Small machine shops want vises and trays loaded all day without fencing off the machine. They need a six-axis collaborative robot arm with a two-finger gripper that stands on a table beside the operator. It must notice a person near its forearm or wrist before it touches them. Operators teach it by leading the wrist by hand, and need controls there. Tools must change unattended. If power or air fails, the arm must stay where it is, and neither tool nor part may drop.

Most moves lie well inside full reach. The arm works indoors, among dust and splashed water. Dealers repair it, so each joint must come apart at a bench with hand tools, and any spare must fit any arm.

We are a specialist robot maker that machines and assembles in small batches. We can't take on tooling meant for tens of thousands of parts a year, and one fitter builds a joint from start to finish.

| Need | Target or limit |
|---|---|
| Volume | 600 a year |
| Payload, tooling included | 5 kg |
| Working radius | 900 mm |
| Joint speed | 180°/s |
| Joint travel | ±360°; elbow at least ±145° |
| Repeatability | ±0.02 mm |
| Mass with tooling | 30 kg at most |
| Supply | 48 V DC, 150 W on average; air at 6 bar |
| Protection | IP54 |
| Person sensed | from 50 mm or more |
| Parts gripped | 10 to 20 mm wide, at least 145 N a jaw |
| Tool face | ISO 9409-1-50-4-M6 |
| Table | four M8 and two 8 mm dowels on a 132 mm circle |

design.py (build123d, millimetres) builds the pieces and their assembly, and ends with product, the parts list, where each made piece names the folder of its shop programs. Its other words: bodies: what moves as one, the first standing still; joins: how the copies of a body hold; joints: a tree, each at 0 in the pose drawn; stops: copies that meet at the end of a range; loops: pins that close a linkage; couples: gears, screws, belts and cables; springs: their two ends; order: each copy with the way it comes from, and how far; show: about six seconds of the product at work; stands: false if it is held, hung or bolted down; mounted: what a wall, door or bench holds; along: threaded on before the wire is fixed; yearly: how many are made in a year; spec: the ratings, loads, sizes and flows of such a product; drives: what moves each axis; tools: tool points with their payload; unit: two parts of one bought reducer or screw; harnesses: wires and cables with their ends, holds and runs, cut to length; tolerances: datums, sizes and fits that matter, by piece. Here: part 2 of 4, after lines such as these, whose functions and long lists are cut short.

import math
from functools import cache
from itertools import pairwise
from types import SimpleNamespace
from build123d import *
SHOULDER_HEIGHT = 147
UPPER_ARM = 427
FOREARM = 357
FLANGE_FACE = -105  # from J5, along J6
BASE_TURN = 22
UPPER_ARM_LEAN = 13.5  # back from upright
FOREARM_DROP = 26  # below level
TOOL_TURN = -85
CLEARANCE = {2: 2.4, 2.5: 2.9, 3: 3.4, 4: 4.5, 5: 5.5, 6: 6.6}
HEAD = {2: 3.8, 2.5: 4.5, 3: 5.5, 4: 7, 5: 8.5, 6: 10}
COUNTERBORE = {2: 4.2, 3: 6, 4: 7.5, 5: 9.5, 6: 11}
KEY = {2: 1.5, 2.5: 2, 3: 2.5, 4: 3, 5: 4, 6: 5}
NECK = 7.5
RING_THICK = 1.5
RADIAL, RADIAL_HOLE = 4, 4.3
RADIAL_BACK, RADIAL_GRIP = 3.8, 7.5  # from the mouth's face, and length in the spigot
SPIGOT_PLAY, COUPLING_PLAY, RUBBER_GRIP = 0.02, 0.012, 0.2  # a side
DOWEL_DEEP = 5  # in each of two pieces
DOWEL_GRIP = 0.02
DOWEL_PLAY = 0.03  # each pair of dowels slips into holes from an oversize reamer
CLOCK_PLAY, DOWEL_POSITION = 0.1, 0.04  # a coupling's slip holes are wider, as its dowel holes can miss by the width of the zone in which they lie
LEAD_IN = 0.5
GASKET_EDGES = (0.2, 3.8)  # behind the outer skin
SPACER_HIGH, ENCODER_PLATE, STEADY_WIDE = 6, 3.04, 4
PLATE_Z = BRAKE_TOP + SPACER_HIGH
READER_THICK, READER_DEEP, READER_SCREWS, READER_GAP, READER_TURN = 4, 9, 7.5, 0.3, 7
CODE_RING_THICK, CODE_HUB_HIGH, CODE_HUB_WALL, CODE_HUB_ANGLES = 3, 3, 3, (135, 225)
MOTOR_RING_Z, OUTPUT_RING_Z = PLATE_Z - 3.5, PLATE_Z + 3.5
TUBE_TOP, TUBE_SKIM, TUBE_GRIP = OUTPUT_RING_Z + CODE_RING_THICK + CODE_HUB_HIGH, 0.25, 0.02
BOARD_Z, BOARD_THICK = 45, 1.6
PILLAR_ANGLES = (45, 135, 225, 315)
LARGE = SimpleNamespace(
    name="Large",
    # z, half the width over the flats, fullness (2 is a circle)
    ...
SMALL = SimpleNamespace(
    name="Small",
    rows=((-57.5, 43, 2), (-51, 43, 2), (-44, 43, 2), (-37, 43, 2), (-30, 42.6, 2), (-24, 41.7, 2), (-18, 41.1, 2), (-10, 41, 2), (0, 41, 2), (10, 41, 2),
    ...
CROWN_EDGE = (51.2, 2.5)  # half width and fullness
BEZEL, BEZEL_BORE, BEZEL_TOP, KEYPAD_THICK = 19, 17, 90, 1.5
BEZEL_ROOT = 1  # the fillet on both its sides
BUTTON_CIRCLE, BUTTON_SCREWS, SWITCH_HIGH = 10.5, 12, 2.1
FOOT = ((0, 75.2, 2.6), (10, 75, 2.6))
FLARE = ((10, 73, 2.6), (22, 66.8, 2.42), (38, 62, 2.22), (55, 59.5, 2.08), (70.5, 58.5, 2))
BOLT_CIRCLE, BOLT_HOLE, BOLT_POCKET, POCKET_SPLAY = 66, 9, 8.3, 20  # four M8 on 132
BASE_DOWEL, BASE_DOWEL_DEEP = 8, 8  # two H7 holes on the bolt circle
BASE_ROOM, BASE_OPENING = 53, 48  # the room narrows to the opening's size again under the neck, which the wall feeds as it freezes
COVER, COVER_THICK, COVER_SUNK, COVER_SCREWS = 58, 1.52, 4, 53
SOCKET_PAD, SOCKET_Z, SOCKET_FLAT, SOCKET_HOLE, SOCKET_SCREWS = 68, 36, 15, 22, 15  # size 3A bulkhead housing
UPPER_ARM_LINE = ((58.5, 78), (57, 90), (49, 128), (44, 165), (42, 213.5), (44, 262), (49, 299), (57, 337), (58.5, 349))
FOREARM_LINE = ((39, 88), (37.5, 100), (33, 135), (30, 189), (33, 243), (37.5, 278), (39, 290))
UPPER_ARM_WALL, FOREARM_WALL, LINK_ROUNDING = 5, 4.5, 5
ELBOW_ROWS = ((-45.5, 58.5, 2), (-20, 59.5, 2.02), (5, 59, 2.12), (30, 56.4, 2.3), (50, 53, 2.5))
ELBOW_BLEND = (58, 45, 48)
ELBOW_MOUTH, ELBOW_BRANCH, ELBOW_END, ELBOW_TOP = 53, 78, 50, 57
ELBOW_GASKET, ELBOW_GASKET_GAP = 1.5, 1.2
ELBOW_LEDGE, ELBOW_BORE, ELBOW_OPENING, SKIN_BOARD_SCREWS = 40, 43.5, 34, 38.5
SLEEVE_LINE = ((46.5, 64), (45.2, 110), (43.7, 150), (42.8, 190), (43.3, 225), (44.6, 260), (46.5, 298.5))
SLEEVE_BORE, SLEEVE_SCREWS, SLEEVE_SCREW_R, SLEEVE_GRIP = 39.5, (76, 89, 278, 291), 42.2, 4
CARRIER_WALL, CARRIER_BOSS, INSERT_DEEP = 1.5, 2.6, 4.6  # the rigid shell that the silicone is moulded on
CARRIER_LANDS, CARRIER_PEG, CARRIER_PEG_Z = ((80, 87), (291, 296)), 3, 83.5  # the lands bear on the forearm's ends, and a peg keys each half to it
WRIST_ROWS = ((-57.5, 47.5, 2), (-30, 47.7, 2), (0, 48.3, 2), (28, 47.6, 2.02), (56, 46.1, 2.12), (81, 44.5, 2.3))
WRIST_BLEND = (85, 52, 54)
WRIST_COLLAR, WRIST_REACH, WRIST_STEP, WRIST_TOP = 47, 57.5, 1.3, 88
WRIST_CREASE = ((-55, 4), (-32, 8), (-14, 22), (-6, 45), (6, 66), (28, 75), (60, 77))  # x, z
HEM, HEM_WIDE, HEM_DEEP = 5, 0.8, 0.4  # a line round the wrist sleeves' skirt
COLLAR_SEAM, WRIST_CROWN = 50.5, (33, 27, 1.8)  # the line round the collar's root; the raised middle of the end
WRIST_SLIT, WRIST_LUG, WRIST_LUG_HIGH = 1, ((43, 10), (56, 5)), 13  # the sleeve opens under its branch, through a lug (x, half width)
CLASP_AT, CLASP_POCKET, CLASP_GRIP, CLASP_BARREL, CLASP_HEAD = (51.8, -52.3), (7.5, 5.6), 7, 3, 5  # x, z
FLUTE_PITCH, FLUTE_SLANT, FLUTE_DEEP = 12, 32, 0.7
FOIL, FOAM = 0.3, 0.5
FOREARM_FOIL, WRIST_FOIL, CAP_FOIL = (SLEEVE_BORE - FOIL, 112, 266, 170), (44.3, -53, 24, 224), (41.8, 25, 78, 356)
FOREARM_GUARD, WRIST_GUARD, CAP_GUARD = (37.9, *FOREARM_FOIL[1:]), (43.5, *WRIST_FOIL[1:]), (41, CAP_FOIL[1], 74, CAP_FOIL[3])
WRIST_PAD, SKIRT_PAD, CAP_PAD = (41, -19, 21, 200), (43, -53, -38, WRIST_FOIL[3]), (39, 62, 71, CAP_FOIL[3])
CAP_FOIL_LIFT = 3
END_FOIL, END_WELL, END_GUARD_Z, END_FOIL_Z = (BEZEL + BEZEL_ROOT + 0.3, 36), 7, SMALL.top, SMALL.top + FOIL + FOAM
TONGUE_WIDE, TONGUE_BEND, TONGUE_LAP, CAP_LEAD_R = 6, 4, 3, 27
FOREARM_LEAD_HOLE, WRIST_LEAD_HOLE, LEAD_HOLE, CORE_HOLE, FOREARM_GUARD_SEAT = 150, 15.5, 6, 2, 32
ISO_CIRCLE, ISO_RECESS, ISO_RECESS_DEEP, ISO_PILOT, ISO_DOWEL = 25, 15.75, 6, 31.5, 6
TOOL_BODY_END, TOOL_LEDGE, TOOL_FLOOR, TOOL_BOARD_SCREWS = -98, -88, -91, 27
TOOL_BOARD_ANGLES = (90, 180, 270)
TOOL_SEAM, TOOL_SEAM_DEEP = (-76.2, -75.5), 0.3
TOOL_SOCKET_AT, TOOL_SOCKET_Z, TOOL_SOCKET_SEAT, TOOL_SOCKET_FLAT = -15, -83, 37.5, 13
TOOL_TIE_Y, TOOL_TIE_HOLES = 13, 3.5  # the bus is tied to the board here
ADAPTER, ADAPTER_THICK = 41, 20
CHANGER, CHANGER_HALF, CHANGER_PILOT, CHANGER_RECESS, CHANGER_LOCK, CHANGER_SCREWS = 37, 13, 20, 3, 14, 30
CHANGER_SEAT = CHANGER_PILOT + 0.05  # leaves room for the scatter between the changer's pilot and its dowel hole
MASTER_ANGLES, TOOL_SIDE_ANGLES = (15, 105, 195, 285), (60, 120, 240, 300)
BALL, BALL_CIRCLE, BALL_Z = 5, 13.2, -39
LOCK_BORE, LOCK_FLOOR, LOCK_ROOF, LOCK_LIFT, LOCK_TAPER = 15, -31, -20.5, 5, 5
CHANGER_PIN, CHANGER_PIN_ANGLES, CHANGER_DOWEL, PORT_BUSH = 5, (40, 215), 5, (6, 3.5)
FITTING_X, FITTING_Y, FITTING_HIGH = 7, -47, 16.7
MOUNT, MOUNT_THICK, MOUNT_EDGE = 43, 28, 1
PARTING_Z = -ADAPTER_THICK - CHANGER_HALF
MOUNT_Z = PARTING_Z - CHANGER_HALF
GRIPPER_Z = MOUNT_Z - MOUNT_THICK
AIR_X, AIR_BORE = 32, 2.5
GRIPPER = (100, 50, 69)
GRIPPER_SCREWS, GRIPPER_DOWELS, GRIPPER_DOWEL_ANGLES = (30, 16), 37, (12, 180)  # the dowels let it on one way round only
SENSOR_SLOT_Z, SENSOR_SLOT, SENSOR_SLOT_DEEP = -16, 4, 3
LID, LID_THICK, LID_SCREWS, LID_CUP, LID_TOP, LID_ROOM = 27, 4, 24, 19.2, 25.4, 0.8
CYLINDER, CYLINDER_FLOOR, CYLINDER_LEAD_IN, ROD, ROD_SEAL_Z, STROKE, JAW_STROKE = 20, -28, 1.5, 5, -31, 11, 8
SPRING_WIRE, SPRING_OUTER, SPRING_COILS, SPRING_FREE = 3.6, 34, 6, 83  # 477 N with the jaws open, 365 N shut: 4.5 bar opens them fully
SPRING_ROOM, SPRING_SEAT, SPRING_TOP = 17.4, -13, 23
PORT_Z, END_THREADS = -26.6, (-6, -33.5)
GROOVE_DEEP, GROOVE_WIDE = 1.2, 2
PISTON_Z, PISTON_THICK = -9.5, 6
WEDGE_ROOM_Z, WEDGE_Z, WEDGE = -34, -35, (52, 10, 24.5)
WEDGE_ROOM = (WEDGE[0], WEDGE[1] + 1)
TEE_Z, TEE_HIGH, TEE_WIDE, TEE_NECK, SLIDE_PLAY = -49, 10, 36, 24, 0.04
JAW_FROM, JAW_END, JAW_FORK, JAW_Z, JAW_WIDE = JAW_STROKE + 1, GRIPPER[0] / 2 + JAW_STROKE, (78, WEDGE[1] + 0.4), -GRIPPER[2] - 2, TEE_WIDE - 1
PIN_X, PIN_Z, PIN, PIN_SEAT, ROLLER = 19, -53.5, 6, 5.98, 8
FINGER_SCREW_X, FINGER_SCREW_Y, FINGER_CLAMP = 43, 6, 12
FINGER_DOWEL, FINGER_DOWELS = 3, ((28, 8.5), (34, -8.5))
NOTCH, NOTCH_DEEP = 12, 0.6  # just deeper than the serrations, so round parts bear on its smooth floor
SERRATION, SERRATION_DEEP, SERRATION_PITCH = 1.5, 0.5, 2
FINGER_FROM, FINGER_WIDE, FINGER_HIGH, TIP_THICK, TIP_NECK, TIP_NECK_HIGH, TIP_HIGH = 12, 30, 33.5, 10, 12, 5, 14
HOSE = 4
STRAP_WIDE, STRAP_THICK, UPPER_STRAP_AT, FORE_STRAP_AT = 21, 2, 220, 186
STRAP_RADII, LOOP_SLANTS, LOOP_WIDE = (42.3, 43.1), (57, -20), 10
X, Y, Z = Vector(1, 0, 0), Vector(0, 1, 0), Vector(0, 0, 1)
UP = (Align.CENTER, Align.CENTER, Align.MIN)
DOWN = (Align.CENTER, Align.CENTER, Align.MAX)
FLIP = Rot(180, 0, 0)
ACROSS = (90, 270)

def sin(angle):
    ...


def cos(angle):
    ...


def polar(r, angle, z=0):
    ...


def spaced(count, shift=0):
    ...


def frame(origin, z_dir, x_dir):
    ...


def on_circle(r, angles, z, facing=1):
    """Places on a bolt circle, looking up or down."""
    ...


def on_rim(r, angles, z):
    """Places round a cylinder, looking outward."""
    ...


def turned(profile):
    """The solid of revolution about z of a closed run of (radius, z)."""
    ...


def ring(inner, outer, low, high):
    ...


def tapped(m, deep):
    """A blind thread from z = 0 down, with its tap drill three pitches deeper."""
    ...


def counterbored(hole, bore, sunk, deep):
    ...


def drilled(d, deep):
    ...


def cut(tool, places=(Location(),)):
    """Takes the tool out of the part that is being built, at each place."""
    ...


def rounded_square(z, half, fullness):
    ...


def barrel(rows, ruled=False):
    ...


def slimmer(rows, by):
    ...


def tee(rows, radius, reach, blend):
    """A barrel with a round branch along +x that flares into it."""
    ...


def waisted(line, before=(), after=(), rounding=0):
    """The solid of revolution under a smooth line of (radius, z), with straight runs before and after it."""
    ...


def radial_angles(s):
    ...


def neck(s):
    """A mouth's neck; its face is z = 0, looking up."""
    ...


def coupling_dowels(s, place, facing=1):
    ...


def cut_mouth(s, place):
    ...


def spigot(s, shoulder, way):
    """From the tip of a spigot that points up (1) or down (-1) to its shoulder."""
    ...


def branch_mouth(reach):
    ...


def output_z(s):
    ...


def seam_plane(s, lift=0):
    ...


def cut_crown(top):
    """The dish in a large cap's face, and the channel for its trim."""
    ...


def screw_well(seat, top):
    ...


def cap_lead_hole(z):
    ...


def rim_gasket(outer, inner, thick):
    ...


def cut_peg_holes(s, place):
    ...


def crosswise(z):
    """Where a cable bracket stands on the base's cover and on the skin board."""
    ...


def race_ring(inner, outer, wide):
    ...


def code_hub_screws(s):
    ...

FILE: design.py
def make_output_code_ring(s):
    """Its hub stands on the steady bearing's inner ring, and two set screws hold it on the cable tube."""
    (bore, land, outer), foot, top = s.steady, PLATE_Z + STEADY_WIDE, OUTPUT_RING_Z + CODE_RING_THICK
    with BuildPart() as part:
        add(turned([(bore, foot), (land, foot), (land, foot + 0.5), (outer + 0.5, foot + 0.5), (outer + 0.5, OUTPUT_RING_Z), (s.code_ring, OUTPUT_RING_Z),
                    (s.code_ring, top), (bore + CODE_HUB_WALL, top), (bore + CODE_HUB_WALL, TUBE_TOP), (bore, TUBE_TOP)]))
        cut(drilled(2, CODE_HUB_WALL + 1), code_hub_screws(s))
    return part.part


def make_read_head():
    """The sensing face looks along +x, the socket along -x."""
    with BuildPart() as part:
        with BuildSketch():
            RectangleRounded(READER_DEEP, 21, 1)
            with Locations((0, READER_SCREWS), (0, -READER_SCREWS)):
                Circle(CLEARANCE[2] / 2, mode=Mode.SUBTRACT)
        extrude(amount=READER_THICK)
        with Locations((-READER_DEEP / 2, 0, READER_THICK / 2)):
            Box(6, 7.4, 3, mode=Mode.SUBTRACT)
    return part.part


# ================================================================ standard parts
def cut_hexagon(across, z, deep):
    with BuildSketch(Plane.XY.offset(z)) as sketch:
        RegularPolygon(across / 2, 6, major_radius=False)
    extrude(sketch.sketch, amount=-deep, mode=Mode.SUBTRACT)


def shank(m, length):
    return [(0, -length), (0.38 * m, -length), (m / 2, 0.12 * m - length), (m / 2, 0)]


@cache
def make_cap_screw(m, length):
    with BuildPart() as part:
        add(turned([*shank(m, length), (HEAD[m] / 2, 0), (HEAD[m] / 2, 0.9 * m), (HEAD[m] / 2 - 0.1 * m, m), (0, m)]))
        cut_hexagon(KEY[m], m, 0.55 * m)
    return part.part


@cache
def make_button_screw(m, length):
    with BuildPart() as part:
        add(turned([*shank(m, length), (0.95 * m, 0), (0.95 * m, 0.08 * m), (0.8 * m, 0.3 * m), (0.42 * m, 0.55 * m), (0, 0.55 * m)]))
        cut_hexagon(KEY[m] - 0.5, 0.55 * m, 0.35 * m)
    return part.part


def make_pan_screw(m, length):
    with BuildPart() as part:
        add(turned([*shank(m, length), (m, 0), (m, 0.36 * m), (0.6 * m, 0.8 * m), (0, 0.8 * m)]))
        with Locations(*[Pos(0, 0, 0.8 * m) * Rot(0, 0, a) for a in (0, 90)]):
            Box(m, 0.2 * m, 0.8 * m, mode=Mode.SUBTRACT)
    return part.part


def make_tapping_screw():
    with BuildPart() as part:
        add(turned([(0, -6.5), (0.25, -6.5), (1.1, -4.7), (1.1, 0), (2, 0), (2, 1), (1.4, 1.7), (0, 1.7)]))
        with Locations(*[Pos(0, 0, 1.7) * Rot(0, 0, a) for a in (0, 90)]):
            Box(2, 0.5, 2, mode=Mode.SUBTRACT)
    return part.part


def make_set_screw(m, length, key):
    with BuildPart() as part:
        add(turned([*shank(m, length), (0, 0)]))
        cut_hexagon(key, 0, m / 2)
    return part.part


@cache
def make_pillar(length, stud):
    with BuildPart() as part:
        with BuildSketch():
            RegularPolygon(2.75, 6, major_radius=False)
        extrude(amount=length)
        add(turned([*shank(3, stud), (0, 0)]))
        cut(drilled(3, 7), [Pos(0, 0, length)])
    return part.part


def make_dowel(d, length):
    return turned([(0, 0), (d / 2 - 0.4, 0), (d / 2, 0.6), (d / 2, length - 0.6), (d / 2 - 0.4, length), (0, length)])


def seated_dowels(d, places):
    """Dowels that stand half out of a face."""
    dowel = make_dowel(d, 2 * DOWEL_DEEP)
    return [place * Pos(0, 0, -DOWEL_DEEP) * dowel for place in places]


def make_o_ring(bore, cord):
    with BuildPart() as part:
        Torus((bore + cord) / 2, cord / 2)
    return part.part


# ================================================================ base
def base_top():
    return SHOULDER_HEIGHT + output_z(LARGE)


def bolt_pocket():
    with BuildPart() as part:
        with BuildSketch(Plane.XY.offset(FOOT[1][0])):
            with BuildLine():
                nose = CenterArc((BOLT_CIRCLE, 0), BOLT_POCKET, 90 + POCKET_SPLAY, 180 - 2 * POCKET_SPLAY)
                Polyline(nose @ 0, nose @ 0 + polar(25, POCKET_SPLAY), nose @ 1 + polar(25, -POCKET_SPLAY), nose @ 1)
            make_face()
        extrude(amount=base_top(), dir=Z)
    return part.part


def base_outside():
    """Foot, flare and the socket's pad, as cast."""
    with BuildPart() as part:
        add(barrel(FOOT, True))
        add(barrel(FLARE))
        with BuildSketch(Plane.XY.offset(FOOT[1][0])):
            with Locations((0, SOCKET_PAD - 12.5)):
                RectangleRounded(48, 30, 3)
        extrude(amount=SOCKET_Z + 16 - FOOT[1][0], taper=1.2)
    return part.part


def base_room():
    low = base_top() - LARGE.spigot_long
    return [(BASE_OPENING, 14), (BASE_ROOM, 20), (BASE_OPENING, low - 5), (LARGE.spigot - 2, low)]


def base_socket_place():
    return frame((0, SOCKET_PAD, SOCKET_Z), Y, -X)


def socket_screws(above):
    return [base_socket_place() * Pos(side * SOCKET_SCREWS, 0, above) for side in (1, -1)]


def cover_seat():
    return [(COVER + 0.5, 0), (COVER + 0.5, COVER_SUNK)]


def base_dowels():
    return on_circle(BOLT_CIRCLE, (0, 180), 0, -1)


def make_base():
    with BuildPart() as part:
        add(base_outside())
        add(Pos(0, 0, base_top()) * neck(LARGE))
        cut(turned([(0, 0), *cover_seat(), (BASE_OPENING, COVER_SUNK), *base_room(), (0, base_room()[-1][1])]))
        cut_mouth(LARGE, Pos(0, 0, base_top()))
        cut(drilled(BOLT_HOLE, 11), on_circle(BOLT_CIRCLE, spaced(4, 0.5), 0, -1))
        cut(drilled(BASE_DOWEL, BASE_DOWEL_DEEP), base_dowels())
        cut(tapped(3, 6), on_circle(COVER_SCREWS, spaced(4), COVER_SUNK, -1))
        with Locations(base_socket_place() * Pos(0, 20 - SOCKET_FLAT, 0)):
            Box(60, 40, 10, align=UP, mode=Mode.SUBTRACT)
        cut(drilled(SOCKET_HOLE, 20), [base_socket_place()])
        cut(tapped(3, 6.5), socket_screws(0))
        cut(bolt_pocket(), [Rot(0, 0, angle) for angle in spaced(4, 0.5)])
    return part.part


def make_base_cover():
    with BuildPart() as part:
        Cylinder(COVER, COVER_THICK, align=UP)
        cut(drilled(CLEARANCE[3], 2), on_circle(COVER_SCREWS, spaced(4), COVER_THICK))
        cut_peg_holes(SMALL, crosswise(COVER_THICK))
    return part.part


def make_base_socket():
    """Size 3A bulkhead housing with its insert and gasket; the arm cable's hood comes from +z."""
    with BuildPart() as part:
        with BuildSketch():
            RectangleRounded(40, 28, 4)
        extrude(amount=3)
        with BuildSketch():
            RectangleRounded(21.5, 27, 3)
        extrude(amount=22)
        with BuildSketch(Plane.XY.offset(22)):
            RectangleRounded(19, 22, 2)
            RectangleRounded(15, 18, 1.5, mode=Mode.SUBTRACT)
            with GridLocations(6, 4, 2, 4):
                Circle(0.8)
        extrude(amount=-10, mode=Mode.SUBTRACT)
        Cylinder(SOCKET_HOLE / 2 - 0.5, 8, align=DOWN)
        with Locations((0, 0, 11)):
            Cylinder(2, 24.2, rotation=(0, 90, 0))
        cut(drilled(CLEARANCE[3], 3), [Pos(side * SOCKET_SCREWS, 0, 3) for side in (1, -1)])
    return part.part


def make_socket_lever():
    with BuildPart() as part:
        with BuildSketch(Plane.YZ):
            with BuildLine():
                Polyline((-4, 7.5), (8, 7.5), (24, 9), (29, 15), (27.5, 16.2), (22, 12.5), (12, 15), (7, 22), (7, 29), (1, 33), (-7, 31), (-6, 28.5),
                         (0, 29), (2.5, 26), (-4, 15), close=True)
            make_face()
            with Locations((0, 11)):
                Circle(2.05, mode=Mode.SUBTRACT)
        extrude(amount=12.1, both=True)
        with Locations((0, 3, 20)):
            Box(21.8, 32, 40, mode=Mode.SUBTRACT)
    return part.part


# ================================================================ upper arm, elbow and forearm
def link_inside(s, line, wall, low, high):
    bore = s.spigot - RADIAL_GRIP
    inner = [(r - wall, z) for r, z in line[1:-1]]
    return inner, [(bore, low - s.spigot_long), (bore, low + 3)], [(bore, high - 3), (bore, high + s.spigot_long)]


def link_mouths(low, high, toward):
    """The mouths that take a link's two spigots."""
    return [frame(Z * low, Z, toward), frame(Z * high, -Z, toward)]


def link_dowels(s, low, high, toward):
    """The first dowel of each end lies toward the caps of the joints."""
    return [p for mouth in link_mouths(low, high, toward) for p in coupling_dowels(s, mouth, -1)]


def link(s, line, wall, low, high, toward):
    lands = ([(s.r, low)], [(s.r, high)]) if line[0][1] > low else ([], [])
    with BuildPart() as part:
        add(waisted(line, [*spigot(s, low, -1), *lands[0]], [*lands[1], *spigot(s, high, 1)[::-1]]))
        cut(waisted(*link_inside(s, line, wall, low, high), rounding=LINK_ROUNDING))
        cut(drilled(RADIAL, RADIAL_GRIP + 2), [p for z in (low - RADIAL_BACK, high + RADIAL_BACK) for p in on_rim(s.spigot, radial_angles(s), z)])
        cut(drilled(s.dowel + CLOCK_PLAY, DOWEL_DEEP + 0.5), link_dowels(s, low, high, toward))
    return part.part


UPPER_ARM_LINK = (LARGE, UPPER_ARM_LINE, UPPER_ARM_WALL, LARGE.mouth, UPPER_ARM - LARGE.mouth, -X)
FOREARM_LINK = (SMALL, FOREARM_LINE, FOREARM_WALL, ELBOW_BRANCH, FOREARM - SMALL.mouth, Y)


def make_upper_arm():
    return link(*UPPER_ARM_LINK)


def forearm_lead_holes(r=SMALL.r):
    # Each takes a small cable guard; the RTV silicone that closes it round the lead is left out
    return on_rim(r, ACROSS, FOREARM_LEAD_HOLE)


def carrier_pegs():
    return on_rim(SMALL.r, ACROSS, CARRIER_PEG_Z)


def make_forearm():
    with BuildPart() as part:
        add(link(*FOREARM_LINK))
        cut(drilled(2 * SMALL.tube_bore, 15), forearm_lead_holes())
        cut(drilled(CARRIER_PEG + 0.1, 3), carrier_pegs())
    return part.part


def elbow_outside():
    return tee(ELBOW_ROWS, SMALL.r, ELBOW_BRANCH - NECK, ELBOW_BLEND)


def elbow_mouth():
    return frame((0, 0, -ELBOW_MOUTH), -Z, X)


def elbow_room():
    low, end = LARGE.spigot_long - ELBOW_MOUTH, ELBOW_BRANCH - SMALL.spigot_long
    with BuildPart() as part:
        add(turned([(0, low), (LARGE.spigot - 2, low), (53.5, low + 6), (54, 0), (52, 25), (45, 31), (ELBOW_OPENING - 2, 31), (0, 31)]))
        add(branch_mouth(0) * turned([(0, 30), (27, 30), (33, 46), (33, end - 5), (SMALL.spigot - 2, end), (0, end)]))
    return part.part


def elbow_bore():
    return [(ELBOW_BORE, ELBOW_END), (ELBOW_BORE, ELBOW_LEDGE), (ELBOW_OPENING, ELBOW_LEDGE), (ELBOW_OPENING, 29)]


def make_elbow():
    with BuildPart() as part:
        add(elbow_outside())
        add([elbow_mouth() * neck(LARGE), branch_mouth(ELBOW_BRANCH) * neck(SMALL)])
        cut(elbow_room())
        cut(turned([(0, ELBOW_END), *elbow_bore(), (0, elbow_bore()[-1][1])]))
        cut_mouth(LARGE, elbow_mouth())
        cut_mouth(SMALL, branch_mouth(ELBOW_BRANCH))
        cut(tapped(3, 6.5), on_circle(LARGE.pillar, PILLAR_ANGLES, ELBOW_END))
        cut(drilled(3, 10), on_circle(SKIN_BOARD_SCREWS, ACROSS, ELBOW_LEDGE))
    return part.part


def elbow_cover_room():
    return barrel(((ELBOW_END, 50.4, 2.5), (ELBOW_END + 2.3, 50.2, 2.5)), True)


def make_elbow_cover():
    places = on_circle(LARGE.pillar, PILLAR_ANGLES, 0)
    with BuildPart() as part:
        add(barrel((ELBOW_ROWS[-1], (ELBOW_TOP - 3, *LARGE.rows[-1][1:]), (ELBOW_TOP, *CROWN_EDGE)), True))
        cut(elbow_cover_room())
        split(bisect_by=Plane.XY.offset(ELBOW_END + ELBOW_GASKET_GAP), keep=Keep.TOP)
        add([p * turned([(0, ELBOW_END), (4.7, ELBOW_END), (4.75, ELBOW_END + 2.3), (0, ELBOW_END + 2.3)]) for p in places])
        cut(screw_well(ELBOW_END + 3, ELBOW_TOP), places)
        cut(ring(0, CLEARANCE[3] / 2, ELBOW_END, ELBOW_TOP), places)
        cut_crown(ELBOW_TOP)
    return part.part


def make_elbow_gasket():
    """Squeezed under the cover's rim until the cover's bosses meet the elbow."""
    _, half, fullness = ELBOW_ROWS[-1]
    return rim_gasket(*[rounded_square(0, half - by, fullness) for by in GASKET_EDGES], ELBOW_GASKET)


def make_skin_board():
    with BuildPart() as part:
        with BuildSketch():
            Circle(ELBOW_BORE - 0.7)
            Rectangle(44, 2 * ELBOW_BORE, mode=Mode.INTERSECT)
        extrude(amount=BOARD_THICK)
        cut(drilled(3.2, 2), on_circle(SKIN_BOARD_SCREWS, ACROSS, BOARD_THICK))
        cut_peg_holes(SMALL, crosswise(BOARD_THICK))
    return part.part


# ================================================================ proximity skin
def flutes(radius, z, angles):
    """Shallow slanting scoops round a sleeve."""
    places = [Rot(0, 0, a) * Pos(radius + 4 - FLUTE_DEEP, 0, z) * Rot(-FLUTE_SLANT, 0, 0) for a in angles]
    for alternate in (places[::2], places[1::2]):
        cut(ring(0, 4, -20, 20), alternate)


def sleeve_room():
    low, high = SLEEVE_LINE[0][1], SLEEVE_LINE[-1][1]
    return turned([(0, low), (SLEEVE_BORE + 3.5, low), (SLEEVE_BORE, low + 7), (SLEEVE_BORE, high), (0, high)])


def sleeve_screws(side, y):
    return [frame((side * SLEEVE_SCREW_R, y, z), Y * side, Z) for z in SLEEVE_SCREWS]


def cut_screw_pockets():
    r = COUNTERBORE[2] / 2
    cut(turned([(0, 0), (r, 0), (r + 0.4, 30), (0, 30)]), sleeve_screws(1, SLEEVE_GRIP))


@cache
def carrier_body():
    with BuildPart() as part:
        add(ring(SLEEVE_BORE, SLEEVE_BORE + CARRIER_WALL, SLEEVE_SCREWS[0] - 4, CARRIER_LANDS[1][1]))
        add([ring(SMALL.r, SLEEVE_BORE, *land) for land in CARRIER_LANDS])
        add(carrier_pegs()[0] * turned([(0, 0.5), (CARRIER_PEG / 2, 0.5), (CARRIER_PEG / 2 - 0.1, -2.5), (0, -2.5)]))
        split(bisect_by=Plane.XZ, keep=Keep.BOTTOM)
        for side, high in ((1, SLEEVE_GRIP), (-1, -INSERT_DEEP - 0.8)):
            add([p * turned([(0, 0), (CARRIER_BOSS, 0), (CARRIER_BOSS - 0.15, high), (0, high)]) for p in sleeve_screws(side, 0)])
    return part.part


@cache
def make_forearm_carrier():
    """One of two like half shells, which are screwed together boss on boss: screws along one edge, heat-set inserts along the other."""
    with BuildPart() as part:
        add(carrier_body())
        cut_screw_pockets()
        cut(drilled(CLEARANCE[2], SLEEVE_GRIP), sleeve_screws(1, SLEEVE_GRIP))
        cut(drilled(3, INSERT_DEEP), sleeve_screws(-1, 0))
    return part.part


@cache
def half_sleeve():
    with BuildPart() as part:
        add(waisted(SLEEVE_LINE))
        cut(sleeve_room())
        split(bisect_by=Plane.XZ, keep=Keep.BOTTOM)
        flutes(45.6, 98, range(36, 170, FLUTE_PITCH))
        cut_screw_pockets()
    return part.part


@cache
def make_forearm_skin():
    with BuildPart() as part:
        add(half_sleeve())
        cut(carrier_body())
    return part.part


def wrist_room():
    """Over the foils; the hem grips the housing below them."""
    low, lip, roof = WRIST_ROWS[0][0], SMALL.rows[0][1] + 0.05, END_FOIL_Z + FOIL
    lower, upper, (foot, crown, rise) = WRIST_FOIL[0] + FOIL + 0.2, CAP_FOIL[0] + FOIL + 0.05, WRIST_CROWN
    return turned([(0, low), (lip, low), (lip, low + 2.5), (lower, low + 4), (lower, WRIST_FOIL[2]), (upper, CAP_PAD[2]),
                   (upper, roof - 3), (upper - 3, roof), (foot - 1, roof), (crown - 1, roof + rise), (0, roof + rise)])


def collar_room():
    lip = SMALL.r + 0.05
    return branch_mouth(0) * turned([(0, 0), (44.4, 0), (44.4, WRIST_REACH - 4), (lip, WRIST_REACH - 3), (lip, WRIST_REACH), (0, WRIST_REACH)])


def wrist_slit():
    with BuildPart() as part:
        with Locations((WRIST_REACH / 2, 0, 0)):
            Box(WRIST_REACH, WRIST_SLIT, -WRIST_ROWS[0][0], align=DOWN)
    return part.part


def keypad_opening():
    return ring(0, BEZEL + 0.3, SMALL.top, BEZEL_TOP)


def clasp_seats():
    x, z = CLASP_AT
    return [frame((x, side * CLASP_GRIP / 2, z), Y * side, Z) for side in (1, -1)]


def collar_seam():
    with BuildPart() as part:
        add(Rot(0, 0, 180) * ring(COLLAR_SEAM, COLLAR_SEAM + HEM_WIDE, -WRIST_REACH, WRIST_REACH))
        cut(tee(slimmer(WRIST_ROWS, HEM_DEEP), WRIST_COLLAR - HEM_DEEP, WRIST_REACH, WRIST_BLEND))
    return part.part


@cache
def make_wrist_skin():
    """One elastic sleeve. With the screw in its lug undone, it spreads at the slit and pulls off over the cap; the foils stay on the joint."""
    end = slimmer(WRIST_ROWS, WRIST_STEP)
    (z, half, fullness), (skirt, r, _), (foot, crown, rise) = end[-1], WRIST_ROWS[0], WRIST_CROWN
    with BuildPart() as part:
        add(tee(WRIST_ROWS, WRIST_COLLAR, WRIST_REACH, WRIST_BLEND))
        cut(collar_seam())
        with BuildSketch(Plane.XZ):
            with BuildLine():
                Spline(*WRIST_CREASE)
                Polyline(WRIST_CREASE[-1], (60, WRIST_TOP), (-55, WRIST_TOP), WRIST_CREASE[0])
            make_face()
        extrude(amount=60, both=True, mode=Mode.SUBTRACT)
        add(barrel(end[1:]))
        add(barrel((end[-1], (z + 3.5, half - 0.9, fullness), (z + 6, half - 3, fullness), (WRIST_TOP, half - 6.5, fullness))))
        add(turned([(0, WRIST_TOP), (foot, WRIST_TOP), (crown, WRIST_TOP + rise), (0, WRIST_TOP + rise)]))
        cut(ring(r - HEM_DEEP, r + 1, skirt + HEM - HEM_WIDE, skirt + HEM))
        with BuildSketch(Plane.XY.offset(skirt)):
            Polygon(*[(x, -y) for x, y in WRIST_LUG], *WRIST_LUG[::-1], align=None)
            fillet(vertices().group_by(Axis.X)[-1], 1)
        extrude(amount=WRIST_LUG_HIGH)
        for room in (wrist_room(), collar_room(), wrist_slit()):
            cut(room)
        flutes(47.65, -33, range(72, 280, FLUTE_PITCH))
        with BuildSketch(*map(Plane, clasp_seats())):
            SlotOverall(*CLASP_POCKET)
        extrude(amount=20, mode=Mode.SUBTRACT)
        cut(drilled(CLASP_BARREL, CLASP_GRIP), clasp_seats()[:1])
    return part.part


def make_hand_skin():
    with BuildPart() as part:
        add(make_wrist_skin())
        cut(keypad_opening())
    return part.part


def make_clasp_nut():
    """A sleeve nut; the screw seats on its barrel, so the lug's halves are kept together but not crushed."""
    with BuildPart() as part:
        add(turned([(0, -CLASP_GRIP), (CLASP_BARREL / 2, -CLASP_GRIP), (CLASP_BARREL / 2, 0), (CLASP_HEAD / 2, 0), (CLASP_HEAD / 2, 1), (0, 1)]))
        cut(ring(0, 1, -CLASP_GRIP, -1))
        cut_hexagon(KEY[2], 1, 1)
    return part.part


def make_clasp_screw():
    with BuildPart() as part:
        add(turned([*shank(2, 5), (CLASP_HEAD / 2, 0), (CLASP_HEAD / 2, 1.3), (0, 1.3)]))
        cut_hexagon(KEY[2], 1.3, 1)
    return part.part


def wrap(radius, low, high, arc, thick=FOIL):
    """Foil or foam, wrapped evenly about +x."""
    with BuildPart() as part:
        with BuildSketch(Plane.XZ.rotated((0, 0, -arc / 2))):
            with Locations((radius + thick / 2, (low + high) / 2)):
                Rectangle(thick, high - low)
        revolve(axis=Axis.Z, revolution_arc=arc)
    return part.part


def make_forearm_electrode():
    return wrap(*FOREARM_FOIL)


def make_wrist_electrode():
    return wrap(*WRIST_FOIL)


def pierced_wrap(layer, thick, hole, z):
    """A layer behind an electrode, with a hole for the lead."""
    with BuildPart() as part:
        add(wrap(*layer, thick))
        cut(drilled(hole, thick + 2), on_rim(layer[0] + thick + 1, [0], z))
    return part.part


def foil_spacer(guard, electrode, z):
    return pierced_wrap((guard[0] + FOIL, *guard[1:]), electrode[0] - guard[0] - FOIL, LEAD_HOLE, z)


def make_forearm_guard_foil():
    return pierced_wrap(FOREARM_GUARD, FOIL, CORE_HOLE, FOREARM_LEAD_HOLE)


def make_wrist_guard_foil():
    return pierced_wrap(WRIST_GUARD, FOIL, CORE_HOLE, WRIST_LEAD_HOLE)


def make_forearm_pad():
    return foil_spacer(FOREARM_GUARD, FOREARM_FOIL, FOREARM_LEAD_HOLE)


def make_wrist_spacer():
    return foil_spacer(WRIST_GUARD, WRIST_FOIL, WRIST_LEAD_HOLE)


def make_wrist_pad():
    return pierced_wrap(WRIST_PAD, WRIST_GUARD[0] - WRIST_PAD[0], LEAD_HOLE + 1, WRIST_LEAD_HOLE)


def make_skirt_pad():
    return wrap(*SKIRT_PAD, FOAM)


def cap_wrap(layer, thick=FOIL):
    with BuildPart() as part:
        add(Rot(0, 0, 180) * wrap(*layer, thick))
        split(bisect_by=seam_plane(SMALL, CAP_FOIL_LIFT), keep=Keep.TOP)
    return part.part


def make_cap_pad():
    return cap_wrap(CAP_PAD, CAP_GUARD[0] - CAP_PAD[0])


def make_cap_guard_foil():
    return cap_wrap(CAP_GUARD)


def make_cap_spacer():
    return cap_wrap((CAP_GUARD[0] + FOIL, *CAP_GUARD[1:]), FOAM)


def make_cap_electrode():
    return cap_wrap(CAP_FOIL)


def end_ring(lead_hole=None):
    """Leaves the bezel and the cap's screws free."""
    with BuildSketch() as sketch:
        Circle(END_FOIL[1])
        Circle(END_FOIL[0], mode=Mode.SUBTRACT)
        with PolarLocations(SMALL.pillar, len(PILLAR_ANGLES), PILLAR_ANGLES[0]):
            Circle(END_WELL / 2, mode=Mode.SUBTRACT)
        if lead_hole:
            with Locations(cap_lead_hole(0)):
                Circle(lead_hole / 2, mode=Mode.SUBTRACT)
    return sketch.sketch


def tongue(foil):
    """How far out the bend of a tongue to that band begins, and the height of its tip."""
    radius, _, top, _ = foil
    return math.sqrt(radius ** 2 - (TONGUE_WIDE / 2) ** 2) - FOIL - TONGUE_BEND, top - TONGUE_LAP


def end_foil(z, foil, side, lead_hole=None):
    """The tongue lies on that side of y."""
    root, tip = tongue(foil)
    with BuildPart() as part:
        extrude(Pos(0, 0, z) * end_ring(lead_hole), amount=FOIL)
        with BuildSketch(Plane((0, 0, 0), x_dir=Y * side, z_dir=X * side)):
            with BuildLine():
                out, up = root + TONGUE_BEND, z - TONGUE_BEND
                for by in (0, FOIL):
                    CenterArc((root, up), TONGUE_BEND + by, 0, 90)
                Polyline((root, z), (END_FOIL[1] - 1, z), (END_FOIL[1] - 1, z + FOIL), (root, z + FOIL))
                Polyline((out, up), (out, tip), (out + FOIL, tip), (out + FOIL, up))
            make_face()
        extrude(amount=TONGUE_WIDE / 2, both=True)
    return part.part


END_GUARD, END_ELECTRODE = (END_GUARD_Z, CAP_GUARD, 1, CORE_HOLE), (END_FOIL_Z, CAP_FOIL, -1)


def make_end_guard_foil():
    return end_foil(*END_GUARD)


def make_end_electrode():
    return end_foil(*END_ELECTRODE)


def make_end_spacer():
    with BuildPart() as part:
        extrude(Pos(0, 0, END_GUARD_Z + FOIL) * end_ring(LEAD_HOLE), amount=FOAM)
    return part.part


def make_button_board():
    with BuildPart() as part:
        Cylinder(BEZEL_BORE - BEZEL_ROOT - 0.2, BOARD_THICK, align=UP)
        cut(drilled(2.4, 2), on_circle(BUTTON_SCREWS, (45, 225), BOARD_THICK))
    return part.part


# ================================================================ tool flange
def tool_neck():
    top = output_z(SMALL)
    return [(SMALL.r - RING_THICK, top), (SMALL.r - RING_THICK, top - NECK), (SMALL.r, top - NECK)]


def tool_nose():
    return [(ISO_PILOT - LEAD_IN, FLANGE_FACE), (ISO_PILOT, FLANGE_FACE + LEAD_IN), (ISO_PILOT, TOOL_BODY_END),
            (SMALL.r - LEAD_IN, TOOL_BODY_END), (SMALL.r, TOOL_BODY_END + LEAD_IN)]


def tool_room():
    top = output_z(SMALL)
    return [(SMALL.spigot + LEAD_IN, top), (SMALL.spigot, top - LEAD_IN), (SMALL.spigot, TOOL_LEDGE), (20, TOOL_LEDGE), (20, TOOL_FLOOR), (0, TOOL_FLOOR)]


def recess(r, face, deep):
    """A centring recess, from its mouth to the middle of its floor."""
    return [(r + LEAD_IN, face), (r, face + math.copysign(LEAD_IN, deep)), (r, face + deep), (0, face + deep)]


def broken_edge(r, face, by):
    """A chamfer from an end face to the rim, which lies above (+) or below (-) that face."""
    return [(r - abs(by), face), (r, face + by)]


def tool_socket_place():
    return on_rim(TOOL_SOCKET_SEAT, [TOOL_SOCKET_AT], TOOL_SOCKET_Z)[0]


def make_tool_flange():
    with BuildPart() as part:
        add(turned([*tool_nose(), *tool_neck()[::-1], *tool_room(), *recess(ISO_RECESS, FLANGE_FACE, ISO_RECESS_DEEP)[::-1]]))
        cut_mouth(SMALL, Pos(0, 0, output_z(SMALL)))
        cut(ring(SMALL.r - TOOL_SEAM_DEEP, SMALL.r, *TOOL_SEAM))
        cut(tapped(6, 10.5), on_circle(ISO_CIRCLE, spaced(4, 0.5), FLANGE_FACE, -1))
        cut(drilled(ISO_DOWEL, 7), on_circle(ISO_CIRCLE, [0], FLANGE_FACE, -1))
        cut(tapped(2.5, 5.5), on_circle(TOOL_BOARD_SCREWS, TOOL_BOARD_ANGLES, TOOL_LEDGE))
        with Locations(tool_socket_place()):
            Box(TOOL_SOCKET_FLAT, SMALL.r, 3, align=UP, mode=Mode.SUBTRACT)
        cut(drilled(8, 9), [tool_socket_place()])
    return part.part


def make_tool_board():
    with BuildPart() as part:
        with BuildSketch():
            Circle(SMALL.spigot - 0.6)
            with Locations(Rot(0, 0, TOOL_SOCKET_AT) * Pos(30, 0)):
                Rectangle(10, 50, mode=Mode.SUBTRACT)
        extrude(amount=BOARD_THICK)
        cut(drilled(2.7, 2), on_circle(TOOL_BOARD_SCREWS, TOOL_BOARD_ANGLES, BOARD_THICK))
        cut(drilled(3, 2), [Pos(side * TOOL_TIE_HOLES, TOOL_TIE_Y, BOARD_THICK) for side in (1, -1)])
    return part.part


def make_tool_socket():
    """M8 panel connector, eight pins."""
    with BuildPart() as part:
        add(turned([(0, -7), (4, -7), (4, 0), (5.5, 0), (5.5, 2.5), (4, 2.5), (4, 7.5), (3, 7.5), (3, 1.5), (0, 1.5)]))
        add([p * ring(0, 0.3, 1.5, 6) for p in [Location(), *on_circle(1.9, spaced(7), 0)]])
    return part.part

# ================================================================ tool changer
def adapter_pilot():
    r = ISO_RECESS - SPIGOT_PLAY
    return [(r - LEAD_IN, 4), (r, 4 - LEAD_IN), (r, 0), (ADAPTER - 1, 0), (ADAPTER, -1)]


def changer_dowel(z, facing=1):
    return on_circle(CHANGER_SCREWS, [180], z, facing)


def make_flange_adapter():
    with BuildPart() as part:
        add(turned([(0, 4), *adapter_pilot(), *broken_edge(ADAPTER, -ADAPTER_THICK, LEAD_IN)[::-1], *recess(CHANGER_SEAT, -ADAPTER_THICK, CHANGER_RECESS)]))
        cut(counterbored(CLEARANCE[6], COUNTERBORE[6], 9, ADAPTER_THICK), on_circle(ISO_CIRCLE, spaced(4, 0.5), -ADAPTER_THICK, -1))
        cut(drilled(ISO_DOWEL - DOWEL_GRIP, 6), on_circle(ISO_CIRCLE, [0], 0))
        cut(tapped(4, 9.5), on_circle(CHANGER_SCREWS, MASTER_ANGLES, -ADAPTER_THICK, -1))
        cut(drilled(CHANGER_DOWEL - DOWEL_GRIP, DOWEL_DEEP), changer_dowel(-ADAPTER_THICK, -1))
    return part.part


def air_port(z, facing=1):
    return on_circle(AIR_X, [0], z, facing)


def changer_pins(facing):
    return on_circle(CHANGER_SCREWS, CHANGER_PIN_ANGLES, PARTING_Z, facing)


def sealed_port(deep):
    """An air passage with the seat of an O-ring 3 x 1.5 at its mouth."""
    return counterbored(AIR_BORE, 6.2, 1.2, deep)


def make_changer_master():
    """One inlet is fed through to the tool; the other leads under the piston, and unlocks."""
    top, low = -ADAPTER_THICK, PARTING_Z
    pilot, middle = CHANGER_PILOT - SPIGOT_PLAY, top - 7
    with BuildPart() as part:
        add(turned([(0, top + 2), (pilot, top + 2), (pilot, top), (CHANGER, top), (CHANGER, low + LEAD_IN), (CHANGER - LEAD_IN, low),
                    (CHANGER_LOCK, low), (CHANGER_LOCK, low - 10), (CHANGER_LOCK - 1, low - 11), (0, low - 11)]))
        with Locations((0, FITTING_Y + 3, top)):
            Box(28, 18, CHANGER_HALF, align=DOWN)
        with Locations((0, FITTING_Y + 1.5, top)):
            Box(28, 15, 20, align=DOWN)
        cut(ring(0, BALL_CIRCLE - BALL / 2 + 0.25, low - 11, LOCK_FLOOR))
        cut(ring(0, LOCK_BORE, LOCK_FLOOR, LOCK_ROOF))
        cut(drilled(BALL + 0.1, 6), on_rim(CHANGER_LOCK + 1, spaced(6), BALL_Z))
        cut(counterbored(CLEARANCE[4], COUNTERBORE[4], 5, CHANGER_HALF), on_circle(CHANGER_SCREWS, MASTER_ANGLES, low, -1))
        cut(drilled(CHANGER_DOWEL, DOWEL_DEEP + 1), changer_dowel(top))
        cut(drilled(CHANGER_PIN, 8), changer_pins(-1))
        cut(counterbored(AIR_BORE, *PORT_BUSH, 7.5), air_port(low, -1))
        cut(drilled(5, 9), [Pos(side * FITTING_X, FITTING_Y, top) for side in (1, -1)])
        feed, knee, unlock = Vector(FITTING_X, FITTING_Y, middle), Vector(16, -20, middle), Vector(-FITTING_X, FITTING_Y, middle)
        cut(ring(0, 1.5, -1.5, 1.5), [Pos(knee)])
        for start, end in ((feed, knee), (knee, Vector(AIR_X, 0, middle)), (unlock, polar(LOCK_BORE - 1, 260, LOCK_FLOOR + 0.8))):
            cut(drilled(2, (start - end).length), [frame(start, start - end, Z.cross(start - end))])
    return part.part


def make_changer_piston():
    """Sprung down, its self-locking taper wedges the balls out; air lifts it and lets them in. The unit's own seals are left out"""
    r, slope, head = BALL_CIRCLE - BALL / 2 / cos(LOCK_TAPER), sin(LOCK_TAPER) / cos(LOCK_TAPER), LOCK_FLOOR + 2
    return turned([(0, BALL_Z - 2.5), (r - 2, BALL_Z - 2.5), (r - slope, BALL_Z - 1), (r + 2 * slope, BALL_Z + 2), (r + 2 * slope, head),
                   (LOCK_BORE - 0.03, head), (LOCK_BORE - 0.03, head + 3), (7, head + 3), (7, BALL_Z), (0, BALL_Z)])


def make_changer_spring():
    """Six turns of 1.6 wire between the piston's floor and the master's roof, 30 long when free."""
    return ring(5, 6.6, 0, LOCK_ROOF - BALL_Z)


def make_changer_pin():
    r = CHANGER_PIN / 2
    return turned([(0, -8), (r, -8), (r, 5), (r - 1.2, 9), (0, 9)])


def make_changer_port_bush():
    """Bonded in the master; it stands 0.4 proud, and the tool side squeezes it."""
    r, deep = PORT_BUSH[0] / 2, PORT_BUSH[1]
    return turned([(AIR_BORE / 2, -deep), (r, -deep), (r, -1), (r - 0.9, 0.4), (AIR_BORE / 2, 0.4)])


def make_changer_ball():
    with BuildPart() as part:
        Sphere(BALL / 2)
    return part.part


def make_changer_tool_side():
    """The balls bear under its hardened 45 degree race, and draw it against the master's face."""
    top, bore, pilot = PARTING_Z, CHANGER_LOCK + 0.05, CHANGER_PILOT - SPIGOT_PLAY
    race = [(r, BALL_Z + BALL * sin(45) + BALL_CIRCLE - r) for r in (CHANGER_LOCK + 2.2, bore)]
    with BuildPart() as part:
        add(turned([(bore + LEAD_IN, top), (CHANGER - LEAD_IN, top), (CHANGER, top - LEAD_IN), (CHANGER, MOUNT_Z), (pilot, MOUNT_Z),
                    (pilot, MOUNT_Z - 2), (race[0][0], MOUNT_Z - 2), *race, (bore, top - LEAD_IN)]))
        cut(counterbored(CLEARANCE[4], COUNTERBORE[4], 5, CHANGER_HALF), on_circle(CHANGER_SCREWS, TOOL_SIDE_ANGLES, top))
        cut(drilled(CHANGER_PIN + 0.01, 10), changer_pins(1))
        cut(drilled(CHANGER_DOWEL, DOWEL_DEEP + 1), changer_dowel(MOUNT_Z, -1))
        cut(sealed_port(CHANGER_HALF), air_port(MOUNT_Z, -1))
    return part.part


def make_air_fitting():
    with BuildPart() as part:
        with BuildSketch():
            RegularPolygon(5, 6, major_radius=False)
        extrude(amount=4)
        add(turned([(0, -4), (2.5, -4), (2.5, 0), (4.9, 0), (4.9, 14.5), (3.2, 14.5), (3.2, 15.5), (4.6, 15.5), (4.6, FITTING_HIGH), (0, FITTING_HIGH)]))
        cut(counterbored(AIR_BORE, HOSE, 15, 21), [Pos(0, 0, FITTING_HIGH)])
    return part.part


def gripper_screws(z):
    return [Pos(x * GRIPPER_SCREWS[0], y * GRIPPER_SCREWS[1], z) for x in (1, -1) for y in (1, -1)]


def gripper_dowels(z, facing=1):
    return on_circle(GRIPPER_DOWELS, GRIPPER_DOWEL_ANGLES, z, facing)


def mount_room():
    """From below: room for the flange and screws of the gripper's lid, whose cup stands in the bore above."""
    r, roof = LID + LID_ROOM, GRIPPER_Z + LID_THICK + 3 + LID_ROOM
    return [(r, GRIPPER_Z), (r, roof), (CHANGER_SEAT, roof)]


def make_gripper_mount():
    with BuildPart() as part:
        add(turned([*broken_edge(MOUNT, GRIPPER_Z, MOUNT_EDGE), *broken_edge(MOUNT, MOUNT_Z, -MOUNT_EDGE)[::-1],
                    *recess(CHANGER_SEAT, MOUNT_Z, -MOUNT_THICK)[:2], *mount_room()[::-1]]))
        cut(counterbored(CLEARANCE[5], COUNTERBORE[5], 16, MOUNT_THICK), gripper_screws(MOUNT_Z))
        cut(tapped(4, 9.5), on_circle(CHANGER_SCREWS, TOOL_SIDE_ANGLES, MOUNT_Z))
        cut(drilled(CHANGER_DOWEL - DOWEL_GRIP, DOWEL_DEEP), changer_dowel(MOUNT_Z))
        cut(counterbored(3, 6.2, 1.2, MOUNT_THICK), air_port(GRIPPER_Z, -1))
        cut(drilled(4 + DOWEL_PLAY, DOWEL_DEEP + 1), gripper_dowels(GRIPPER_Z, -1))
    return part.part


# ================================================================ gripper: a spring closes both jaws through a double wedge, and air under the piston opens them
def pin_windows():
    """With the jaws open, each pin is pressed in through one wall, and driven out through the other."""
    return [frame((x, side * GRIPPER[1] / 2, PIN_Z), Y * side, X) for side in (1, -1) for x in (PIN_X, -PIN_X)]


def lid_screws(z):
    return on_circle(LID_SCREWS, spaced(4, 0.5), z)


def end_threads():
    """For a sensor's bracket, in each end face."""
    return [p for z in END_THREADS for p in on_rim(GRIPPER[0] / 2, (0, 180), z)]


def cross_port():
    return on_rim(GRIPPER[0] / 2, [0], PORT_Z)


def make_gripper_body():
    long, wide, high = GRIPPER
    with BuildPart() as part:
        Box(long, wide, high, align=DOWN)
        with Locations((0, wide / 2, SENSOR_SLOT_Z), (0, -wide / 2, SENSOR_SLOT_Z)):
            Box(long, 2 * SENSOR_SLOT_DEEP, SENSOR_SLOT, mode=Mode.SUBTRACT)
        with Locations((0, 0, TEE_Z)):
            Box(long, TEE_WIDE, TEE_HIGH, align=DOWN, mode=Mode.SUBTRACT)
            Box(long, TEE_NECK, high, align=DOWN, mode=Mode.SUBTRACT)
        with BuildSketch(Plane.XY.offset(WEDGE_ROOM_Z)):
            SlotCenterToCenter(*WEDGE_ROOM)
        extrude(amount=-high, mode=Mode.SUBTRACT)
        cut(turned([(0, 0), (CYLINDER + CYLINDER_LEAD_IN * sin(30) / cos(30), 0), (CYLINDER, -CYLINDER_LEAD_IN), (CYLINDER, CYLINDER_FLOOR),
                    (ROD, CYLINDER_FLOOR), (ROD, WEDGE_ROOM_Z), (0, WEDGE_ROOM_Z)]))
        cut(tapped(3, 9), lid_screws(0))
        cut(ring(0, ROD + GROOVE_DEEP, *seal_groove(ROD, ROD_SEAL_Z)[1:]))
        cut(tapped(5, 9.5), gripper_screws(0))
        cut(drilled(PIN + 0.5, wide / 2), pin_windows())
        cut(drilled(4 - DOWEL_GRIP, DOWEL_DEEP), gripper_dowels(0))
        cut(tapped(5, 6), end_threads())
        cut(drilled(AIR_BORE + 1, 3 - PORT_Z), air_port(0))
        cut(counterbored(3.3, 4, 6, long / 2 - CYLINDER + 1), cross_port())
    return part.part


def piston_top():
    return broken_edge(CYLINDER - 0.05, PISTON_Z, -0.3)


def piston_rod():
    r, rod, low = CYLINDER - 0.05, ROD - 0.03, PISTON_Z - PISTON_THICK
    return [(rod - LEAD_IN, WEDGE_Z), (rod, WEDGE_Z + 1), (rod, CYLINDER_FLOOR + STROKE), (8, CYLINDER_FLOOR + STROKE), (8, low), (r - 0.3, low), (r, low + 0.3)]


def seal_groove(bore, z):
    """For an O-ring of 1.5 cord, squeezed by a fifth."""
    return bore - GROOVE_DEEP, z - GROOVE_WIDE / 2, z + GROOVE_WIDE / 2


def make_piston():
    floor, low, high = seal_groove(CYLINDER, PISTON_Z - PISTON_THICK / 2)
    with BuildPart() as part:
        add(turned([(0, WEDGE_Z), *piston_rod(), *piston_top()[::-1], *recess(SPRING_ROOM, PISTON_Z, SPRING_SEAT - PISTON_Z)]))
        cut(ring(floor, CYLINDER, low, high))
        cut(tapped(4, 9.5), [Pos(0, 0, WEDGE_Z) * FLIP])
    return part.part


def lid_skirt():
    """Centres the lid in the cylinder, and stops the piston."""
    r = CYLINDER - 0.04
    return [*broken_edge(r, PISTON_Z, LEAD_IN), (r, 0), (LID, 0), (LID, LID_THICK)]


def lid_cup():
    return [*broken_edge(LID_CUP, LID_TOP, -LEAD_IN), (LID_CUP, LID_THICK)]


def make_cylinder_lid():
    """Houses the closing spring; the hole in its roof is the breather."""
    with BuildPart() as part:
        add(turned([*lid_skirt(), *lid_cup()[::-1], (0, LID_TOP), *recess(SPRING_ROOM, PISTON_Z, SPRING_TOP - PISTON_Z)[::-1]]))
        cut(ring(0, 1.5, SPRING_TOP, LID_TOP))
        cut(drilled(CLEARANCE[3], LID_THICK), lid_screws(LID_THICK))
    return part.part


def make_closing_spring():
    return ring(SPRING_OUTER / 2 - SPRING_WIRE, SPRING_OUTER / 2, 0, SPRING_TOP - SPRING_SEAT)


def wedge_slots():
    """The ends of each slot, as x and z; they run a little past the stroke."""
    return [[(side * (PIN_X - share * JAW_STROKE), PIN_Z + share * STROKE) for share in (-0.03, 1.03)] for side in (1, -1)]


def make_jaw_roller():
    """Turns on its pin in grease, and rolls on the wedge's ground flanks at 610 MPa at most."""
    return race_ring(PIN / 2 + 0.015, ROLLER / 2, WEDGE[1])


def make_wedge():
    with BuildPart() as part:
        with Locations((0, 0, WEDGE_Z)):
            Box(*WEDGE, align=DOWN)
        with BuildSketch(Plane.XZ):
            for start, end in wedge_slots():
                SlotCenterPoint((Vector(start) + Vector(end)) / 2, end, ROLLER + 2 * SLIDE_PLAY)
        extrude(amount=WEDGE[1], both=True, mode=Mode.SUBTRACT)
        cut(counterbored(CLEARANCE[4], COUNTERBORE[4], WEDGE[2] - 17, WEDGE[2]), [Pos(0, 0, WEDGE_Z - WEDGE[2]) * FLIP])
    return part.part


def finger_screws(z):
    return [Pos(FINGER_SCREW_X, side * FINGER_SCREW_Y, z) * FLIP for side in (1, -1)]


def finger_dowels(facing):
    return [frame((x, y, JAW_Z), Z * facing, X) for x, y in FINGER_DOWELS]


def make_jaw():
    end, low = JAW_END, JAW_Z
    with BuildPart() as part:
        with Locations(((JAW_FROM + end) / 2, 0, TEE_Z - SLIDE_PLAY)):
            Box(end - JAW_FROM, JAW_WIDE, TEE_HIGH - 2 * SLIDE_PLAY, align=DOWN)
            Box(end - JAW_FROM, TEE_NECK - 2 * SLIDE_PLAY, TEE_Z - SLIDE_PLAY - low, align=DOWN)
        with BuildSketch():
            SlotOverall(*JAW_FORK)
        extrude(amount=low, mode=Mode.SUBTRACT)
        cut(drilled(PIN_SEAT, TEE_WIDE), [frame((PIN_X, TEE_WIDE / 2, PIN_Z), Y, X)])
        cut(tapped(5, 9.5), finger_screws(low))
        cut(drilled(FINGER_DOWEL - DOWEL_GRIP, DOWEL_DEEP), finger_dowels(-1))
    return part.part


def serrations():
    """How far each groove's middle lies from the finger's end."""
    return range(SERRATION_PITCH, TIP_HIGH, SERRATION_PITCH)


def make_finger():
    """A block on the jaw, a short neck, and a serrated tip whose notch centres round work."""
    end, top = GRIPPER[0] / 2, JAW_Z
    low = top - FINGER_HIGH
    with BuildPart() as part:
        with Locations(((FINGER_FROM + end) / 2, 0, top)):
            Box(end - FINGER_FROM, FINGER_WIDE, FINGER_HIGH, align=DOWN)
        with Locations((FINGER_FROM + TIP_THICK / 2, 0, low)):
            Box(TIP_THICK, TIP_NECK, TIP_NECK_HIGH, align=DOWN)
        with Locations((FINGER_FROM + TIP_THICK / 2, 0, low - TIP_NECK_HIGH)):
            Box(TIP_THICK, FINGER_WIDE, TIP_HIGH, align=DOWN)
        cut(drilled(2 * NOTCH, TIP_HIGH), [Pos(FINGER_FROM + NOTCH_DEEP - NOTCH, 0, low - TIP_NECK_HIGH)])
        cut(counterbored(CLEARANCE[5], COUNTERBORE[5], FINGER_HIGH - FINGER_CLAMP, FINGER_HIGH), finger_screws(low))
        cut(drilled(FINGER_DOWEL + DOWEL_PLAY, DOWEL_DEEP + 1), finger_dowels(1))
        with Locations(*[(FINGER_FROM, 0, low - TIP_NECK_HIGH - TIP_HIGH + up) for up in serrations()]):
            Box(2 * SERRATION_DEEP, FINGER_WIDE, SERRATION, mode=Mode.SUBTRACT)
    return part.part


# ================================================================ straps of the air line
def hose_loop(k):
    return Pos(STRAP_RADII[k] + STRAP_THICK + HOSE + 0.1, 0, 0) * Rot(LOOP_SLANTS[k], 0, 0)


def make_strap(k, buckle_at):
    """A hook-and-loop band with a buckle; its loop for the two tubes lies toward +x."""
    radius = STRAP_RADII[k]
    with BuildPart() as part:
        with BuildSketch():
            Circle(radius + STRAP_THICK)
            Circle(radius, mode=Mode.SUBTRACT)
        extrude(amount=STRAP_WIDE / 2, both=True)
        with BuildSketch(Plane(hose_loop(k))):
            Circle(HOSE + 1.5)
            Circle(HOSE, mode=Mode.SUBTRACT)
        extrude(amount=LOOP_WIDE / 2, both=True)
        with BuildSketch(Plane(on_rim(radius + 0.5, [buckle_at], 0)[0])):
            RectangleRounded(STRAP_WIDE + 5, 15, 3)
            Rectangle(STRAP_WIDE - 1, 8, mode=Mode.SUBTRACT)
        extrude(amount=3.5)
    return part.part


# ================================================================ where everything stands
ALONG_UPPER_ARM = Vector(-sin(UPPER_ARM_LEAN), 0, cos(UPPER_ARM_LEAN))
ALONG_FOREARM = Vector(cos(FOREARM_DROP), 0, -sin(FOREARM_DROP))
WRIST_OFFSET = SMALL.mouth - output_z(SMALL)
AT_J1 = Z * SHOULDER_HEIGHT
AT_J2 = AT_J1 - Y * (LARGE.mouth - output_z(LARGE))
AT_J3 = AT_J2 + ALONG_UPPER_ARM * UPPER_ARM
AT_ELBOW = AT_J3 + Y * (ELBOW_MOUTH - output_z(LARGE))
AT_J4 = AT_ELBOW + ALONG_FOREARM * FOREARM
AT_J5 = AT_J4 - Y * WRIST_OFFSET
AT_J6 = AT_J5 + X * WRIST_OFFSET

BASE_PLACE = Rot(0, 0, BASE_TURN)
UPPER_ARM_PLACE = frame(AT_J2, ALONG_UPPER_ARM, Y)
ELBOW_PLACE = frame(AT_ELBOW, Y, ALONG_FOREARM)
FOREARM_PLACE = frame(AT_ELBOW, ALONG_FOREARM, Y.cross(ALONG_FOREARM))
HAND_PLACE = frame(AT_J6, Z, polar(1, TOOL_TURN))
TOOL_PLACE = HAND_PLACE * Pos(0, 0, FLANGE_FACE)
GRIPPER_PLACE = TOOL_PLACE * Pos(0, 0, GRIPPER_Z)
SKIN_BOARD_PLACE = ELBOW_PLACE * Pos(0, 0, ELBOW_LEDGE + BOARD_THICK) * FLIP
BASE_BRACKET_PLACE = BASE_PLACE * crosswise(COVER_SUNK)
ELBOW_BRACKET_PLACE = SKIN_BOARD_PLACE * crosswise(BOARD_THICK)
STRAP_PLACES = [UPPER_ARM_PLACE * Pos(0, 0, UPPER_STRAP_AT), FOREARM_PLACE * Pos(0, 0, FORE_STRAP_AT) * Rot(0, 0, 130)]
BOTH_SIDES = (Rot(0, 0, 0), Rot(0, 0, 180))


def module(number, s, at, axis, branch, output_x, housing_on, output_on, travel, now):
    """One joint: its housing's and its output's places and bodies, its travel each way, and the angle that it stands at."""
    return SimpleNamespace(name=f"J{number}", number=number, s=s, at=at, axis=axis, branch=branch, place=frame(at, axis, branch),
                           output=frame(at, axis, output_x), housing_on=housing_on, output_on=output_on, travel=travel, now=now)


LINKS = ["base", "shoulder", "upper arm", "forearm", "wrist 1", "wrist 2", "hand"]
JOINTS = J1, J2, J3, J4, J5, J6 = [
    module(1, LARGE, AT_J1, Z, -Y, polar(1, BASE_TURN), "shoulder", "base", 360, BASE_TURN),
    module(2, LARGE, AT_J2, -Y, ALONG_UPPER_ARM, Z, "upper arm", "shoulder", 360, -UPPER_ARM_LEAN),
    module(3, LARGE, AT_J3, -Y, -ALONG_UPPER_ARM, ALONG_FOREARM, "upper arm", "forearm", 160, 90 + UPPER_ARM_LEAN + FOREARM_DROP),
    module(4, SMALL, AT_J4, Y, -ALONG_FOREARM, -X, "forearm", "wrist 1", 360, FOREARM_DROP),
    module(5, SMALL, AT_J5, -X, Y, Z, "wrist 1", "wrist 2", 360, 90),
    module(6, SMALL, AT_J6, Z, -X, polar(1, TOOL_TURN), "wrist 2", "hand", 360, -90 - TOOL_TURN),
]


def each(s, part, places=(Location(),), output=False):
    """The copies of a part in the three joints of one size, or in all six."""
    return [(j.output if output else j.place) * place * part for j in JOINTS if s in (j.s, None) for place in (places(j.s) if callable(places) else places)]


def heights(*zs):
    return [Pos(0, 0, z) for z in zs]
